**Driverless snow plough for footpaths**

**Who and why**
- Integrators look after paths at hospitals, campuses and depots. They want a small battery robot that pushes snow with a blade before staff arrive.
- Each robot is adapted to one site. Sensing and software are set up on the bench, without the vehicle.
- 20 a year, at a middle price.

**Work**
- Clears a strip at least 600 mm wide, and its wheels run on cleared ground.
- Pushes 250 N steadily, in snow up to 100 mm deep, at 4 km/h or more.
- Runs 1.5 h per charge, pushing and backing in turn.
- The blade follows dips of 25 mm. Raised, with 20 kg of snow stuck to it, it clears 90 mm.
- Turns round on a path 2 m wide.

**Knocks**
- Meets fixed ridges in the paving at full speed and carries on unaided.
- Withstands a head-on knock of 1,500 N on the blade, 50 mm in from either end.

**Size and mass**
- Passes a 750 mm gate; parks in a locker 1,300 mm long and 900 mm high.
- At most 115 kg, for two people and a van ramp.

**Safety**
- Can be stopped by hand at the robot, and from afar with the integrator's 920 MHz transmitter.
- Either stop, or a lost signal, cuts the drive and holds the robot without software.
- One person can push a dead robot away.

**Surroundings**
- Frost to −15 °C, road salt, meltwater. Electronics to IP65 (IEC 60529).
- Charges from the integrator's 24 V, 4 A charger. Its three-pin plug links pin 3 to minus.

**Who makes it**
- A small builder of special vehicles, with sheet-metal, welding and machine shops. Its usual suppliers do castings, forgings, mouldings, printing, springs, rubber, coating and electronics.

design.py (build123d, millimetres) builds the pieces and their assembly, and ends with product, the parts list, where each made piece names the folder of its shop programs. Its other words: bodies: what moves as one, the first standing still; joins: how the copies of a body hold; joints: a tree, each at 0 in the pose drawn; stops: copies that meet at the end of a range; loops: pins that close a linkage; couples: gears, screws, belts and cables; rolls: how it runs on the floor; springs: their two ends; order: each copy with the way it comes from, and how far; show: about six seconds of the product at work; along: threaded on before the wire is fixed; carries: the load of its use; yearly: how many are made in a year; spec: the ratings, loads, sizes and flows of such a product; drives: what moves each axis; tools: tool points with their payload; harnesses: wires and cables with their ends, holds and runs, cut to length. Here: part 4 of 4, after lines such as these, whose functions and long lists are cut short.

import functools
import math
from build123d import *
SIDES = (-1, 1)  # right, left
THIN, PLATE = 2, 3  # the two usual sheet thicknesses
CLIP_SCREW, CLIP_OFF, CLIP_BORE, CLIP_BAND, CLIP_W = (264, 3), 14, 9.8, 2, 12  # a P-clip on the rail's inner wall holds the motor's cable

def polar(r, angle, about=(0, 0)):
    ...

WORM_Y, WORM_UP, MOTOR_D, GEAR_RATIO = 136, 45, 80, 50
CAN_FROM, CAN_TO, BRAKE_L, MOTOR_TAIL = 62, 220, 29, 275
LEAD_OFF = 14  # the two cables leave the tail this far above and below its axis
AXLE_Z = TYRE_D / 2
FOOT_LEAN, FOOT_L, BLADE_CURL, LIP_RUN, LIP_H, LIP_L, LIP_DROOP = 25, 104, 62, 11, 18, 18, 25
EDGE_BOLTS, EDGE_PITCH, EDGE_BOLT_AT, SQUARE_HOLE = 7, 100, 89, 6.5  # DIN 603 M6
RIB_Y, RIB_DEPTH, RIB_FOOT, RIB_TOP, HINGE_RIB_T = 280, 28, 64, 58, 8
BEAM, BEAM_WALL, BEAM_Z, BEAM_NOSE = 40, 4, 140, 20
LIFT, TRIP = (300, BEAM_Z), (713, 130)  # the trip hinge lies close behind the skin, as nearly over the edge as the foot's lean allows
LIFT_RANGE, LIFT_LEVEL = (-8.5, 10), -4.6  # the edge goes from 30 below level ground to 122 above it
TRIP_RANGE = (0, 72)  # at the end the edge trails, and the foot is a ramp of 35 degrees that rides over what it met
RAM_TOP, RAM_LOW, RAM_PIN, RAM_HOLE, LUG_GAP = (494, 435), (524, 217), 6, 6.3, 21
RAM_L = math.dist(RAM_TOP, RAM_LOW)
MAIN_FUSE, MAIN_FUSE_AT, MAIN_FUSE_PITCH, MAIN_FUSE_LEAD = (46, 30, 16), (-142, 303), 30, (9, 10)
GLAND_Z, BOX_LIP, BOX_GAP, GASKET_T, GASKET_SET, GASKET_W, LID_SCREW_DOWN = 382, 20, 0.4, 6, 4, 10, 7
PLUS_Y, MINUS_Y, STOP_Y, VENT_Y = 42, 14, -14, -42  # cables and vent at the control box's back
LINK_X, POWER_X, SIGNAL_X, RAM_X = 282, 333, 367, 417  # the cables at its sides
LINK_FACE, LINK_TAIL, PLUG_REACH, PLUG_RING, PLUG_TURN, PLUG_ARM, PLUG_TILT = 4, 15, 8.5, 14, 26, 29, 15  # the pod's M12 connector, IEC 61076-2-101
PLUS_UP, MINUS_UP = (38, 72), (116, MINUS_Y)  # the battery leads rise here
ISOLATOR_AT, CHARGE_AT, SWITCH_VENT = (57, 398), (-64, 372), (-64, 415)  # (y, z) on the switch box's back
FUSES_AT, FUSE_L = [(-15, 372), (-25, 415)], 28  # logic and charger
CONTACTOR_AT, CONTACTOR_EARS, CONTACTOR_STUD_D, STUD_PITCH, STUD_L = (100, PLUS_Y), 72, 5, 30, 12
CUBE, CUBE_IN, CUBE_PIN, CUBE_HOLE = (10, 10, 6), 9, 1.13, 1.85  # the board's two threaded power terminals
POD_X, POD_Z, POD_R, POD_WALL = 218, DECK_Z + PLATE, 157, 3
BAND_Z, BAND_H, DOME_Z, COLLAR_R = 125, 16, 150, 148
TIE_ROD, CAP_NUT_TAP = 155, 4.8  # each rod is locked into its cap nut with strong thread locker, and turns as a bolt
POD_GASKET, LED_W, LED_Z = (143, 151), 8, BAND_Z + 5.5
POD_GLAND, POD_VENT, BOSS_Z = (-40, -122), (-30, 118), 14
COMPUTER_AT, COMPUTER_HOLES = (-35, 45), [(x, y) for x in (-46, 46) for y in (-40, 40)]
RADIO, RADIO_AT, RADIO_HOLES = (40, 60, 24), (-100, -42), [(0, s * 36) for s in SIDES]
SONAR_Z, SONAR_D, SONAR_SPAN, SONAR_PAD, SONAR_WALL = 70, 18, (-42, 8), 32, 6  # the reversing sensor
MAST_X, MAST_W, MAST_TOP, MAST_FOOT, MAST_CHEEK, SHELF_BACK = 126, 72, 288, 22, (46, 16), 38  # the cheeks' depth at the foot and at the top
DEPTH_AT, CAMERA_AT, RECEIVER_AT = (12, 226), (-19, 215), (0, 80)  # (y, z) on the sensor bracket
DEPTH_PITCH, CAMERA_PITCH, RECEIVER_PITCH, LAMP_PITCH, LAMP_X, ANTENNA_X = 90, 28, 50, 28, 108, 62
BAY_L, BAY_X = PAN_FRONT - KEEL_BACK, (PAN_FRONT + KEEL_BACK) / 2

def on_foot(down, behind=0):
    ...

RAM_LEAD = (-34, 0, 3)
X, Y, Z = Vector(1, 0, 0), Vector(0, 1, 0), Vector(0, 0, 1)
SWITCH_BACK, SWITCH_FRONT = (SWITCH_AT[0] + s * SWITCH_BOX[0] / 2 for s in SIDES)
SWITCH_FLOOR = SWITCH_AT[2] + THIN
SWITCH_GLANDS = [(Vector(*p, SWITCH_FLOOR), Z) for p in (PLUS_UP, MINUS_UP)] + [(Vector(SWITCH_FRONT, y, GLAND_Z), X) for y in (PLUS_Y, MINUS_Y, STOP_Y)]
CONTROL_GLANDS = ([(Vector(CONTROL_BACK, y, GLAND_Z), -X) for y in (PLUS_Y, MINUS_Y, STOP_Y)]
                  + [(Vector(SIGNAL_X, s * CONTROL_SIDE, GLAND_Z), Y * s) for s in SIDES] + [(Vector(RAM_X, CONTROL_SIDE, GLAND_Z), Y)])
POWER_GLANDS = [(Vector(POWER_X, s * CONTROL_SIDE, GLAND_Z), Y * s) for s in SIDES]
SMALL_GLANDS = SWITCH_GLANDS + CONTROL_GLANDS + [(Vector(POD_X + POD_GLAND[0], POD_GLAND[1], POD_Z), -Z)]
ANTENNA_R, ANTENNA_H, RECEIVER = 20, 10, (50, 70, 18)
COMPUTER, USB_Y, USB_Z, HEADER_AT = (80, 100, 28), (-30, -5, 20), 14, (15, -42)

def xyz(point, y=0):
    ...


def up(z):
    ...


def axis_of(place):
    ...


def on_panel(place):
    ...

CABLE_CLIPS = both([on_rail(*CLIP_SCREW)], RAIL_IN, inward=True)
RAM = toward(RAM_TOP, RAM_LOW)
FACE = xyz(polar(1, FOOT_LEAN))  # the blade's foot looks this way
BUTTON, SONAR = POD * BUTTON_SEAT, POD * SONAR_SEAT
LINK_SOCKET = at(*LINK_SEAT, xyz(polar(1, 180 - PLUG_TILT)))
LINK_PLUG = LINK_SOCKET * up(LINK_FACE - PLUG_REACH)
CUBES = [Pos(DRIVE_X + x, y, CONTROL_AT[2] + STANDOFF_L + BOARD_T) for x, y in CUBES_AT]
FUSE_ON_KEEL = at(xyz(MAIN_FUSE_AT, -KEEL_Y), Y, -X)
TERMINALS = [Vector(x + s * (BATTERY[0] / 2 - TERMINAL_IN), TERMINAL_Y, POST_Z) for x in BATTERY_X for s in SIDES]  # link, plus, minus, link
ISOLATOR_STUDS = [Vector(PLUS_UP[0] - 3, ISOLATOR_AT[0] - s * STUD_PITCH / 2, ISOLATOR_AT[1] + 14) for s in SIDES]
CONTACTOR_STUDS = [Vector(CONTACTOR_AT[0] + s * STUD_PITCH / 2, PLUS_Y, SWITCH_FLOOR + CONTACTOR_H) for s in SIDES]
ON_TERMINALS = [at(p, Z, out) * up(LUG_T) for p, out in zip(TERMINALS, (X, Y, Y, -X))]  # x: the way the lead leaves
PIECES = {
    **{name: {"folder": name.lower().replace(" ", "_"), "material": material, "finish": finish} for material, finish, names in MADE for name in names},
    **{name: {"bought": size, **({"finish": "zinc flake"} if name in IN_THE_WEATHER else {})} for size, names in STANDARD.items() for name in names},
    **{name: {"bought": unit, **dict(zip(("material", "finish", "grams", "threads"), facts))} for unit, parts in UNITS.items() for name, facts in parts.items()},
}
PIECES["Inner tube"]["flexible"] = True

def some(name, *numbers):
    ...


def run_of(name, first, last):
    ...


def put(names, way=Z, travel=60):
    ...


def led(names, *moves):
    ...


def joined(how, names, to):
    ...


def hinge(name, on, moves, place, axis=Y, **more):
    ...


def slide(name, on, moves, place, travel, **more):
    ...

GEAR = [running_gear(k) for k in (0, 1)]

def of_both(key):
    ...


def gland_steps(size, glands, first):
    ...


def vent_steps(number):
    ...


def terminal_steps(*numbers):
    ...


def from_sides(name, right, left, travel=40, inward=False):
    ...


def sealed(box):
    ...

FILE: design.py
# Every screw into metal that has no lock nut or spring washer is set with medium thread locker.
ORDER = [
    # Frame, MIG welded and then coated
    *[{"group": f"keel {k + 1}", "steps": [{"put": [f"Keel plate-{k + 1}"]}, put(run_of("Keel nut", 6 * k + 1, 6 * k + 6), Y * -s, 15)]} for k, s in enumerate(SIDES)],
    {"put": ["Battery pan-1"]}, put(some("Battery guide", 1, 2)),
    put("@keel 1", -Y), put("@keel 2", Y), put(some("Cross tube", 1, 2)), put(some("Actuator lug", 1, 2), X), put("Right rail-1", -Y), put("Left rail-1", Y),
    put(some("Pivot bracket", 1, 2), -Z), put(some("Head tube", 1, 2), X), *from_sides("Side bar", [1], [2]), put(run_of("Rivet nut", 1, 4)),
    *of_both("arm steps"),
    # Supply
    put("Main fuse-1", Y), put(some("Main fuse screw", 1, 2), -Y),
    *[step for n in (2, 1) for step in ({"group": f"battery {n}", "steps": [{"put": [f"Battery-{n}"]}, put(f"Battery pad-{n}", X)]}, put(f"@battery {n}", -X, BAY_L + 20))],
    {"put": ["Battery strap-1"], "in_place": "threaded"}, put("Strap buckle-1", -X), *terminal_steps(4),
    {"group": "switchgear", "steps": [
        {"put": ["Switch box-1"]}, *from_sides("Box nut", [1, 2], [3, 4], 15, True), put(some("Contactor stud", 1, 2), -Z), sealed("Switch box"), *gland_steps("Small", SWITCH_GLANDS, 1), *vent_steps(2),
        led(["Isolator-1"], X * 45, Z * 100), put("Isolator nut-1", -X), put("Isolator knob-1", -X),
        put([*some("Fuse holder", 1, 2), "Charge socket-1"], -X), put([*some("Fuse holder nut", 1, 2), "Charge socket nut-1"], X, 35)]},
    {"group": "battery lid", "steps": [
        {"put": ["Battery lid-1"]}, put(run_of("Lid nut", 1, 4), -Z), put("@switchgear"), put(run_of("Sealing washer", 1, 4), Z, 130), put(run_of("Switch box screw", 1, 4), Z, 130),
        put("Contactor-1", Z, 130), put(some("Contactor nut", 1, 2), Z, 130)]},
    put("@battery lid", Z, 100), *from_sides("Cover screw", [1, 2], [7, 8]), *terminal_steps(2, 3),
    {"group": "controller", "steps": [
        {"put": ["Control box-1"]}, *from_sides("Box nut", [5, 6], [7, 8], 15, True), put(run_of("Standoff", 1, 6), -Z), sealed("Control box"), *gland_steps("Small", CONTROL_GLANDS, 6), *gland_steps("Large", POWER_GLANDS, 1),
        *vent_steps(3), put("Link socket-1", -Y), put("Link socket nut-1", Y, 20), put("Heat block-1"), put("Thermal pad-1")]},
    {"group": "drive board", "steps": [{"put": ["Drive board-1"]}, put(some("Board terminal", 1, 2))]},
    put("@controller", Z, 100), put(run_of("Sealing washer", 5, 8), Z, 80), put(run_of("Control box screw", 1, 4), Z, 80), put("@drive board"), put(run_of("Board screw", 1, 6)),
    put(some("Lug washer", 1, 2)), put(some("Lug screw", 1, 2)), put(some("Stud nut", 1, 2), X, 20), put(some("Stud nut", 3, 4), Z, 80),
    {"group": "switch box lid", "steps": [{"put": ["Switch box lid-1"]}, put("Switch box gasket-1", -Z)]}, put("@switch box lid"), *from_sides("Lid screw", [1, 2], [3, 4]),
    # Running gear
    *of_both("strut steps"), *of_both("wheel steps"),
    # Plough, MIG welded
    {"group": "push frame", "steps": [
        {"put": ["Push beam-1"]}, put("Lift sleeve-1", Y, 130), put("Trip sleeve-1", X), *from_sides("Lift brace", [1], [2], 80), *from_sides("Trip brace", [1], [2], 80),
        put(some("Lift lug", 1, 2)), put("Rear spring bar-1", Y, 90), put("Stop post-1"), *from_sides("Bush", [5, 7], [6, 8]), put("Stop pad-1", -Z, 20),
        put(["Buffer stud-1", "Buffer rubber-1"], X), put("Buffer nut-1", -X, BEAM)]},
    {"group": "plough", "steps": [
        {"put": ["Blade skin-1"]}, put("Blade tube-1", -X), put("Hinge rib-1", -Y, 280), put("Hinge rib-2", Y, 280), put([*some("Stop bar", 1, 2), "Front spring bar-1"], Y, 150),
        put(some("Foot tube", 1, 2), -FACE), *from_sides("End rib", [1], [2], 60),
        put("Wear strip-1", Y.cross(FACE)), put(run_of("Edge bolt", 1, EDGE_BOLTS), FACE), put(run_of("Edge washer", 1, EDGE_BOLTS), -FACE), put(run_of("Edge nut", 1, EDGE_BOLTS), -FACE),
        put(some("Skid shoe", 1, 2), -Z), *from_sides("Skid washer", [1, 2], [3, 4]), *from_sides("Skid bolt", [1, 2], [3, 4]), *from_sides("Skid nut", [1, 2], [3, 4], 25, True),
        put("@push frame", -X, 120), led(["Pivot pin-3"], Y * -150, X * -100), put("Pin clip-3", -X, 20)]},
    put("@plough", -Z, 120), put("Lift pin-1", -Y, 200), put("Pin clip-4", -X, 25),
    led(["Actuator housing-1", "Actuator motor-1", "Actuator rod-1"], RAM.x_axis.direction * -31, Z * 300), led(["Actuator pin-1"], Y * -42, Z * 150), led(["Actuator pin-2"], Y * -42, Z * -150),
    put(some("Actuator clip", 1, 2), -X, 15),
    led(["Trip spring-1"], Y * -30, Z * -250), led(["Trip spring-2"], Y * 30, Z * -250),  # each is stretched onto its bars with a spring puller
    {"group": "control box lid", "steps": [{"put": ["Control box lid-1"]}, put("Control box gasket-1", -Z)]}, put("@control box lid", Z, 150), *from_sides("Lid screw", [5, 6], [7, 8]),
    # Pod
    {"group": "sensors", "steps": [
        {"put": ["Sensor bracket-1"]}, put("Work lamp-1"), put(some("Sensor screw", 7, 8), -Z), put(["Depth camera-1", "Camera-1"], X), put(run_of("Sensor screw", 1, 4), -X), put("Receiver-1", -X),
        put(some("Sensor screw", 5, 6), X), put("Antenna-1")]},
    {"group": "dome", "steps": [
        {"put": ["Pod dome-1"]}, put(run_of("Shell insert", 1, 4), -Z), put("Window surround-1", X), put("Window pane-1", X), put("Pod gasket-1", -Z),
        put(["Stop button body-1", "Stop button head-1"], axis_of(BUTTON)), put("Stop button nut-1", -axis_of(BUTTON), 30), put("Stop button contacts-1", -axis_of(BUTTON), 30)]},
    {"group": "pod", "steps": [
        {"put": ["Pod base-1"]}, put(run_of("Foot insert", 1, 4), -Z), put(run_of("Shell insert", 5, 8)), *gland_steps("Small", SMALL_GLANDS[-1:], len(SMALL_GLANDS)), *vent_steps(1),
        {"put": ["Light strip-1"], "in_place": "wound"}, put("Light band-1"), put(["Computer-1", "Pod board-1", "Stop radio-1"], Z, 150), put(run_of("Tapping screw", 1, 10), Z, 150),
        put("Reversing sensor-1", -X), put("Reversing sensor nut-1", -X), put("Reversing sensor nut-2", X, 45), put("@sensors", Z, 150), put(run_of("Mast screw", 1, 4), Z, 150),
        put("Deck-1", -Z, 80), put(run_of("Pod screw", 1, 4), -Z), led(["@dome"], Z * 6.5, X * 20, Z * 200), put(run_of("Tie rod washer", 1, 4), -Z),
        *[step for n in range(1, 5) for step in ({"group": f"tie rod {n}", "steps": [{"put": [f"Tie rod-{n}"]}, put(f"Tie rod nut-{n}", -Z)]}, put(f"@tie rod {n}", -Z, TIE_ROD))]]},
    put("Deck bar-1", Z, 100), *from_sides("Deck bar bolt", [1], [2]), put("@pod", Z, 100), *from_sides("Deck bolt", [1, 2, 3, 4], [5, 6, 7, 8], 17, True), *from_sides("Deck nut", [1, 2, 3, 4], [5, 6, 7, 8]),
    put(["Link plug-1", "Link plug ring-1"], -Y, 25),
    # The fused link is bolted on last, which makes the robot live
    *terminal_steps(1), put("Battery door-1", -X),
    {"group": "hatch", "steps": [{"put": ["Battery hatch-1"]}, put("Hatch seal-1", -Z)]}, led(["@hatch"], Z * 10, X * -50, Z * 150),
    *from_sides("Cover screw", [3, 4, 5, 6], [9, 10, 11, 12]),
]


# ---------------------------------------------------------------- wiring
def end(on, by, place, out, **more):
    return {"on": on, "by": by, "at": list(place), "out": list(out), **{word: list(v) if isinstance(v, Vector) else v for word, v in more.items()}}


def lug(on, place, out, stud=Z, size=6, **more):
    return end(on, f"ring M{size}", place, out, row=stud, fitted_in_place=True, **more)


def battery_post(number, **more):
    return lug(f"Battery-{(number + 1) // 2}", TERMINALS[number - 1], ON_TERMINALS[number - 1].x_axis.direction, **more)


def board_terminal(number):
    return lug(f"Board terminal-{number}", (CUBES[number - 1] * up(CUBE[2])).position, -X, size=5, after="@drive board")


def main_fuse_lead(way):
    return end("Main fuse-1", "lead", (FUSE_ON_KEEL * Pos(-way * MAIN_FUSE[0] / 2, *MAIN_FUSE_LEAD)).position, X * way)


def fuse_in(number):
    return end(f"Fuse holder-{number}", "spade 6.3", (SWITCH_BACK + FUSE_L, *FUSES_AT[number - 1]), X)


def fuse_out(number):
    y, z = FUSES_AT[number - 1]
    return end(f"Fuse holder-{number}", "solder", (SWITCH_BACK + FUSE_L - 6, y - 5, z), -Y)


def socket(board, number, **more):
    return {"board": f"{board} board-1", "ref": f"J{number}", "fitted_in_place": True, **more}


def gland(number, size="Small", **more):
    place, way = {"Small": SMALL_GLANDS, "Large": POWER_GLANDS}[size][number - 1]
    return {"by": f"{size} gland-{number}", "at": list(place + way * 7), "along": list(way), **more}


def in_pod(x, y, z):
    return [POD_X + x, y, POD_Z + z]


def harness(name, after, a, b, way, cover=None, **conductors):
    """One run from end a to end b; way lists its free lengths, points and holds."""
    holds = {f"hold {k}": stop for k, stop in enumerate(way) if isinstance(stop, dict)}
    via = ["a", *[f"hold {k}" if isinstance(stop, dict) else stop for k, stop in enumerate(way)], "b"]
    return {"name": name, "after": after, "ends": {"a": a, "b": b}, "holds": holds, "runs": [{"via": via, "cover": cover} if cover else via], **conductors}


def wires(size, *cores):
    return [[net, f"a.{pin}", f"b.{pin}", f"{size} {colour}", amps] for pin, (net, colour, amps) in enumerate(cores, 1)]


def cable(kind, *cores, **more):
    return [{"kind": kind, "from": "a", "to": "b", **more, **({"cores": [[net, str(pin), str(pin), *rest] for pin, (net, *rest) in enumerate(cores, 1)]} if cores else {})}]


def motor_cables(k):
    s, side, cover = SIDES[k], ("Right", "Left")[k], f"Motor cover-{k + 1}"
    power, signal = (end(cover, "lead", (MOTOR_TAIL, s * WORM_Y, AXLE_Z + WORM_UP + z), X) for z in (LEAD_OFF, -LEAD_OFF))
    net, clip = side[0], {"by": f"Cable clip-{k + 1}", "at": list((CABLE_CLIPS[k] * Pos(-CLIP_OFF, 0, CLIP_BORE / 2 + CLIP_BAND)).position), "along": list(Z)}
    return [
        harness(f"{side} motor", "@drive board", power, socket("Drive", 5 + 2 * k, mm2=4), [155, clip, 112, gland(k + 1, "Large"), 32],
                cables=cable("2x4 silicone cable", (f"{net}_MOTOR_A", "red", 15.6), (f"{net}_MOTOR_B", "black", 15.6))),
        harness(f"{side} brake and encoder", "@drive board", signal, socket("Drive", 6 + 2 * k), [275, [SIGNAL_X - 5, s * 146, 255], [SIGNAL_X + 10, s * 162, 335], gland(9 + k), TO_SIDE],
                cables=cable("6x0.25 screened cable", ("BRAKE_FEED", "pink", 0.3), (f"{net}_BRAKE", "grey", 0.3), ("+5V", "brown", 0.03), ("GND", "white", 0.03), (f"{net}_A", "green", 0.01), (f"{net}_B", "yellow", 0.01)))]


def usb_cable(unit, port, place, way):
    plug = end("Computer-1", "USB-A", in_pod(COMPUTER_AT[0] + COMPUTER[0] / 2, COMPUTER_AT[1] + USB_Y[port], BOSS_Z + USB_Z), X, row=Y, keyed="any port serves")
    return harness(f"{unit} cable", "@sensors", plug, end(f"{unit}-1", "USB-C", in_pod(*place), -X, row=Y, keyed="any cable serves"), way, cables=cable("USB cable", d=4, amps=0.6))


def taped(on, place, along):
    return {"by": "tape", "on": on, "at": list(place), "along": list(along)}


BREAKOUT, BETWEEN_BOXES, TO_SIDE, TO_BACK, TO_CUBE = (112, STOP_Y - 4, GLAND_Z), 67, 35.2, 42.5, 50.5
LINK_CORES = [("+24V_POD", "brown", 2), ("BUS_A", "white", 0.05), ("GND", "blue", 1.1), ("BUS_B", "black", 0.05), ("STOP", "grey", 0.85)]
# Rails: two batteries in series, through a flexible link with the 40 A fuse, give 24 V; no wire that only this fuse guards is under 4 mm2. Behind the isolator, the contactor switches
#   the motor rail (33 A), and a 5 A fuse feeds the logic rail (2.2 A). The drive board makes 5 V (0.5 A) and 3.3 V for itself and the encoders; the pod board makes 5 V (3 A) for the computer.
# Charger (4 A): through its own 5 A fuse to the battery side of the isolator, so it charges with the key off. Its plug links pin 3 to minus, which holds the contactor open.
# Wheel motors: two BTN8982 each, 15.6 A (limited to 30 A), by "motor". Spring brakes (0.3 A, low-side switches) and encoders (timer inputs): by "brake and encoder".
# Blade actuator: DRV8871, 1.5 A, by "Actuator". Light band, work lamp and reversing sensor: pod board. Cameras and receiver: USB. Computer to drive board: RS-485 in "Pod link".
# Stop: the contactor's coil and both brakes are fed through the button and the stop radio's relay in series ("Stop button", "Stop radio", "Pod link"). Either of them,
#   a lost radio signal or a pulled plug drops the motor rail and closes the brakes, without any software.
HARNESSES = [
    harness("Front link", "Battery strap-1", main_fuse_lead(1), battery_post(4), [245, [-86, -77, 303], [-36, -77, 299]], wires=wires("10 mm2 flex", ("LINK_FRONT", "red", 35))),
    harness("Rear link", "Link plug-1", main_fuse_lead(-1), battery_post(1), [76], wires=wires("10 mm2 flex", ("LINK_REAR", "red", 35))),
    harness("Battery plus", "@battery lid", battery_post(2), lug("Isolator-1", ISOLATOR_STUDS[0], -Z, X), [240, [-70, 40, 299], [0, PLUS_UP[1], 299], gland(1), 58],
            wires=wires("10 mm2 flex", ("BATTERY", "red", 35))),
    harness("Isolator link", "@battery lid", lug("Isolator-1", ISOLATOR_STUDS[1], -Z, X), lug("Contactor-1", CONTACTOR_STUDS[0], -X), [47.5, [44, PLUS_Y, 387]], wires=wires("10 mm2 flex", ("SWITCHED", "red", 35))),
    harness("Motor rail", "@drive board", lug("Contactor-1", CONTACTOR_STUDS[1], X), board_terminal(1), [41.5, gland(3), BETWEEN_BOXES, gland(6), TO_CUBE], wires=wires("10 mm2 flex", ("+24V", "red", 33))),
    harness("Battery minus", "@battery lid", battery_post(3), board_terminal(2), [220, [-10, 5, 299], [70, MINUS_Y, 299], gland(2), 73, gland(4), BETWEEN_BOXES, gland(7, after="@drive board"), TO_CUBE],
            wires=wires("10 mm2 flex", ("GND", "black", 35))),
    harness("Logic feed", "@battery lid", lug("Contactor-1", CONTACTOR_STUDS[0], -Y), fuse_in(1), [74], wires=wires("4 mm2 flex", ("SWITCHED", "red", 2.2))),
    harness("Charge feed", "@battery lid", lug("Isolator-1", ISOLATOR_STUDS[0], Vector(0, *polar(1, 135)), X), fuse_in(2), [125, [52, 40, 430], [68, 0, 422]], wires=wires("4 mm2 flex", ("BATTERY", "red", 4))),
    {"name": "Switchgear", "after": "@drive board",
     "ends": {"board": socket("Drive", 3), "y": {"by": "strip", "at": list(BREAKOUT), "along": list(X)}, "logic fuse": fuse_out(1), "charge fuse": fuse_out(2),
              "coil": end("Contactor-1", "spade 4.8", (CONTACTOR_AT[0] - 12, PLUS_Y - 17, SWITCH_FLOOR + 18), -Y, row=X, pitch=9),
              "charge": end("Charge socket-1", "solder", (SWITCH_BACK + 14, *CHARGE_AT), X, row=-Z, pitch=4)},
     "holds": {"control": gland(8), "switch": gland(5)},
     "runs": [["board", TO_BACK, "control", BETWEEN_BOXES, "switch", 56, "y"], ["y", 65, "coil"], ["y", 105, "logic fuse"], ["y", 115, "charge"], ["charge", 65, "charge fuse"]],
     "cables": cable("5x0.5 cable", ("+24V_LOGIC", "brown", 2.2), ("GND", "black", 4), ("INHIBIT", "yellow", 0.01), ("STOP", "white", 0.25), ("COIL", "blue", 0.25), **{"from": "board", "to": "y"}),
     "wires": [["+24V_LOGIC", "logic fuse.1", "y.1", "0.5 mm2 brown", 2.2], ["CHARGE", "charge.1", "charge fuse.1", "0.75 mm2 red", 4], ["GND", "charge.2", "y.2", "0.5 mm2 black", 4],
               ["INHIBIT", "charge.3", "y.3", "0.5 mm2 yellow", 0.01], ["STOP", "coil.1", "y.4", "0.5 mm2 white", 0.25], ["COIL", "coil.2", "y.5", "0.5 mm2 blue", 0.25]]},
    *motor_cables(0), *motor_cables(1),
    harness("Actuator", "Actuator clip-2", end("Actuator housing-1", "lead", (RAM * Pos(RAM_LEAD)).position, -axis_of(RAM)), socket("Drive", 9), [320, [490, 55, 488], [RAM_X + 8, 152, 425], gland(11), TO_SIDE],
            cables=cable("2x0.75 cable", ("LIFT_A", "brown", 1.5), ("LIFT_B", "blue", 1.5))),
    harness("Link socket leads", "@drive board", end("Link socket-1", "lead", (LINK_SOCKET * up(-LINK_TAIL)).position, Y), socket("Drive", 4), [60], "twisted", wires=wires("AWG22", *LINK_CORES)),
    harness("Pod link", "Pod board-1", socket("Pod", 1),
            end("Link socket-1", "M12 5", (LINK_PLUG * Pos(PLUG_ARM, 0, PLUG_TURN)).position, LINK_PLUG.x_axis.direction, drawn="Link plug-1", after="Link plug-1"),
            [140, in_pod(-31, -98, 68), gland(len(SMALL_GLANDS)), 120], cables=cable("5x0.5 twisted white cable", *LINK_CORES)),
    {"name": "Stop button", "after": "Stop button contacts-1",
     "ends": {"board": socket("Pod", 5, after="@dome"),
              **{name: end("Stop button contacts-1", "ferrule", (BUTTON * Pos(s * 19, 0, -39)).position, Y * s) for name, s in zip(("in", "out"), SIDES)}},
     "holds": {"y": {"at": in_pod(-84, 0, 185), "along": list(Z)}},
     "runs": [{"via": ["board", 260, in_pod(10, -30, 110), "y"], "cover": "sleeve"}, ["y", 65, "in"], ["y", 65, "out"]],
     "wires": [["+24V_POD", "board.1", "in.1", "0.5 mm2 orange", 0.85], ["BUTTON", "board.2", "out.1", "0.5 mm2 violet", 0.85]]},
    harness("Stop radio", "Stop radio-1", end("Stop radio-1", "lead", in_pod(RADIO_AT[0] + 10, RADIO_AT[1], BOSS_Z + RADIO[2]), Z), socket("Pod", 6), [80],
            wires=wires("AWG22", ("+24V_POD", "red", 0.05), ("GND", "black", 0.05), ("BUTTON", "violet", 0.85), ("STOP", "grey", 0.85))),
    harness("Reversing sensor", "Reversing sensor nut-2", end("Reversing sensor-1", "lead", (SONAR * up(SONAR_SPAN[0])).position, X), socket("Pod", 7), [125],
            cables=cable("3x0.25 cable", ("+24V_POD", "brown", 0.04), ("GND", "blue", 0.04), ("ECHO", "black", 0.01))),
    harness("Computer link", "Pod board-1", socket("Pod", 2), end("Computer-1", "JST XH 10", in_pod(COMPUTER_AT[0] + HEADER_AT[0], COMPUTER_AT[1] + HEADER_AT[1], BOSS_Z + COMPUTER[2] + 7), Z, row=-X),
            [95, in_pod(-14, -20, 72)], wires=wires("AWG22", *[("+5V", "red", 1.3)] * 2, *[("GND", "black", 1.3)] * 2, ("TX", "green", 0.01), ("RX", "yellow", 0.01), ("SEND", "blue", 0.01),
                                                  ("BAND_ON", "white", 0.01), ("LAMP_ON", "grey", 0.01), ("BEHIND", "orange", 0.01))),
    usb_cable("Receiver", 0, (MAST_X - THIN - RECEIVER[2], RECEIVER_AT[0], RECEIVER_AT[1] - 15), [75]),
    usb_cable("Camera", 1, (MAST_X, *CAMERA_AT), [130, taped("Receiver-1", in_pod(103.5, 12, 105), Z), 135]),
    usb_cable("Depth camera", 2, (MAST_X, *DEPTH_AT), [135, taped("Receiver-1", in_pod(103.5, 19, 105), Z), 140]),
    harness("Antenna lead", "Antenna-1", end("Antenna-1", "lead", in_pod(ANTENNA_X - ANTENNA_R, 0, MAST_TOP + 3), -X),
            end("Receiver-1", "SMA", in_pod(MAST_X - THIN - RECEIVER[2] / 2, RECEIVER_AT[0], RECEIVER_AT[1] + RECEIVER[1] / 2 + 4), Z),
            [152, in_pod(22, -2, 272), in_pod(70, -4, 256), taped("Sensor bracket-1", in_pod(MAST_X - THIN - 2, -4, 232), -Z), 64.5, taped("Sensor bracket-1", in_pod(MAST_X - THIN - 2, -4, 168), -Z), 37], cables=cable("coax", d=2.8, amps=0.02)),
    harness("Light band lead", "Pod board-1", end("Light strip-1", "lead", in_pod(0, -COLLAR_R, LED_Z), Y), socket("Pod", 3), [140], "twisted",
            wires=wires("AWG24", ("+24V_POD", "red", 0.2), ("BAND", "black", 0.2))),
    harness("Work lamp lead", "@sensors", end("Work lamp-1", "lead", in_pod(LAMP_X, 0, MAST_TOP), -Z), socket("Pod", 4), [295, in_pod(92, -24, 250), in_pod(55, -40, 150)], "twisted",
            wires=wires("AWG24", ("+24V_POD", "red", 0.1), ("LAMP", "black", 0.1))),
]


def ram_travel(lift):
    """How far the actuator's rod moves when the blade is lifted by so many degrees."""
    arm = Vector(*RAM_LOW) - Vector(*LIFT)
    return round((Vector(*LIFT) + arm.rotate(Axis.Z, lift) - Vector(*RAM_TOP)).length - RAM_L, 1)


product = {
    "name": "Autonomous snow plough robot",
    "yearly": 20,
    "pieces": PIECES,
    "bodies": {
        "frame": ["Battery pan-1"], **GEAR[0]["bodies"], **GEAR[1]["bodies"],
        "push frame": ["Push beam-1", "Lift sleeve-1", "Trip sleeve-1", "Rear spring bar-1", "Actuator pin-2", "Actuator clip-2", *run_of("Bush", 5, 8),
                       "Stop pad-1", "Stop post-1", "Buffer stud-1", "Buffer rubber-1", "Buffer nut-1", *[copy for name in ("Lift lug", "Lift brace", "Trip brace", "Trip spring") for copy in some(name, 1, 2)]],
        "blade": ["Blade skin-1", "Blade tube-1", "Front spring bar-1", "Wear strip-1", "Pivot pin-3", "Pin clip-3",
                  *[copy for names, count in ((("End rib", "Hinge rib", "Foot tube", "Stop bar", "Skid shoe"), 2), (("Skid washer", "Skid bolt", "Skid nut"), 4), (("Edge bolt", "Edge washer", "Edge nut"), EDGE_BOLTS))
                    for name in names for copy in run_of(name, 1, count)]],
        "actuator": ["Actuator housing-1", "Actuator motor-1"], "actuator rod": ["Actuator rod-1"], "stop button": ["Stop button head-1"], "isolator knob": ["Isolator knob-1"]},
    "joins": [
        *of_both("joins"), *joined("weld", some("Actuator lug", 1, 2), "Cross tube-2"),
        # Rivet nuts and foot nuts fold a collar behind the tube's wall
        *joined("crimp", some("Rivet nut", 1, 2), "Cross tube-1"), *joined("crimp", some("Rivet nut", 3, 4), "Cross tube-2"),
        *joined("weld", ["Lift sleeve-1", "Trip sleeve-1", "Stop post-1", *some("Lift lug", 1, 2)], "Push beam-1"), *joined("weld", some("Lift lug", 1, 2), "Rear spring bar-1"),
        *joined("press", some("Bush", 5, 6), "Lift sleeve-1"), *joined("press", some("Bush", 7, 8), "Trip sleeve-1"),
        *[j for name, sleeve in (("Lift brace", "Lift sleeve-1"), ("Trip brace", "Trip sleeve-1")) for to in ("Push beam-1", sleeve) for j in joined("weld", some(name, 1, 2), to)],
        *joined("weld", ["Blade tube-1", *[copy for name in ("End rib", "Hinge rib", "Foot tube") for copy in some(name, 1, 2)]], "Blade skin-1"),
        *[j for n in (1, 2) for j in joined("weld", [*some("Stop bar", 1, 2), "Front spring bar-1", "Blade tube-1", f"Foot tube-{n}"], f"Hinge rib-{n}")],
        *[j for n in (1, 2) for j in joined("weld", ["Blade tube-1", f"Foot tube-{n}"], f"End rib-{n}")],
        ["Battery strap-1", "Battery pan-1", "tie"], *[[f"Terminal boot-{n}", f"Terminal bolt-{n}", "press"] for n in range(1, 5)], *joined("solder", some("Board terminal", 1, 2), "Drive board-1"),
        # Clinched: the sheet flows into a groove of each nut, stud and standoff
        *joined("press", run_of("Lid nut", 1, 4), "Battery lid-1"), *joined("press", run_of("Keel nut", 1, 6), "Keel plate-1"), *joined("press", run_of("Keel nut", 7, 12), "Keel plate-2"),
        *joined("press", run_of("Box nut", 1, 4) + some("Contactor stud", 1, 2), "Switch box-1"), *joined("press", run_of("Box nut", 5, 8) + run_of("Standoff", 1, 6), "Control box-1"),
        ["Hatch seal-1", "Battery hatch-1", "glue"], ["Heat block-1", "Control box-1", "glue"], ["Thermal pad-1", "Heat block-1", "glue"], ["Stop pad-1", "Push beam-1", "glue"],
        *[j for box in ("Switch box", "Control box") for j in (*joined("glue", run_of(f"{box} sealant", 1, 4), f"{box}-1"), [f"{box} gasket-1", f"{box} lid-1", "glue"])], ["Pod gasket-1", "Pod dome-1", "glue"],
        # The inserts are knurled and melted in
        *joined("press", run_of("Foot insert", 1, 4) + run_of("Shell insert", 5, 8), "Pod base-1"), *joined("press", run_of("Shell insert", 1, 4), "Pod dome-1"),
        ["Light strip-1", "Pod base-1", "glue"], ["Window surround-1", "Pod dome-1", "glue"], ["Window pane-1", "Window surround-1", "glue"], ["Antenna-1", "Sensor bracket-1", "glue"]],
    "joints": [
        *of_both("joints"),
        hinge("blade lift", "frame", "push frame", xyz(LIFT), -Y, range=list(LIFT_RANGE)),
        hinge("blade trip", "push frame", "blade", xyz(TRIP), range=list(TRIP_RANGE)),
        hinge("actuator eye", "frame", "actuator", xyz(RAM_TOP), range=[-6, 6]),
        slide("actuator", "actuator", "actuator rod", RAM, (ram_travel(LIFT_RANGE[1]) - 0.1, ram_travel(LIFT_RANGE[0]) + 0.1)),
        slide("stop button", "frame", "stop button", BUTTON, (-5, 0)),
        hinge("isolator", "frame", "isolator knob", on_panel(ISOLATOR_AT).position, X, range=[0, 90])],
    "stops": [{"joint": "blade trip", "at": turn, "between": [bar, rubber]} for turn, bar, rubber in zip(TRIP_RANGE, some("Stop bar", 1, 2), ("Buffer rubber-1", "Stop pad-1"))],
    # The blade hangs on the rod's pin; once it lies on the ground, the pin runs down its slot and the push frame floats
    "loops": [*of_both("loops"), {"between": ["actuator rod", "push frame"], "at": list(xyz(RAM_LOW)), "axis": list(Y)}],
    "couples": of_both("couples"),
    "springs": of_both("springs"),
    # The actuator's 1200 N and 10 mm/s act on a lever of 230; it only lifts, and its brake is its self-locking screw
    "drives": [*of_both("drives"), {"joint": "blade lift", "by": ["Actuator housing-1", "Actuator rod-1"], "rated": 270, "peak": 270, "speed": 2.5, "brake": True}],
    "tools": [{"on": "Blade skin-1", "at": list(xyz(on_foot(FOOT_L / 2))), "payload_kg": 20}],
    "rolls": {"along": [1, 0, 0], "wheels": [["right wheel", "Rear tyre-1"], ["left wheel", "Rear tyre-2"], ["right caster wheel", "Caster tyre-1"], ["left caster wheel", "Caster tyre-2"]]},
    "harnesses": HARNESSES,
    "order": ORDER,
    "show": [
        {"light": True, "seconds": 0.3},
        {"move": {"blade lift": LIFT_LEVEL}, "seconds": 0.8},
        {"move": {"roll": 660}, "seconds": 1.8},
        {"move": {"blade lift": -2.7, "blade trip": 18, "roll": 690}, "seconds": 0.2},
        {"move": {"blade trip": 45, "roll": 740, "right swing arm": 2, "left swing arm": 2}, "seconds": 0.2},
        {"move": {"blade lift": -5, "blade trip": 70, "roll": 800}, "seconds": 0.3},
        {"move": {"blade trip": 0, "blade lift": LIFT_RANGE[1], "right swing arm": 0, "left swing arm": 0}, "seconds": 1},
        {"move": {"right swivel": 180, "left swivel": -180, "roll": 680}, "seconds": 0.8},
        {"move": {"roll": 0}, "seconds": 1.6}],
    "carries": [{"on": ["Blade skin-1"], "newtons": 250, "way": [-1, 0, 0]}],
    "spec": {"grams": 100000, "volts": 24, "watts": 600, "ip": 65, "run_hours": 1.5,
             "loads": [{"on": "End rib-1", "newtons": 1500, "way": [-1, 0, 0], "at": list(xyz(on_foot(FOOT_L / 4, THIN), -RIB_Y))}]},  # a corner of the blade strikes a post
}
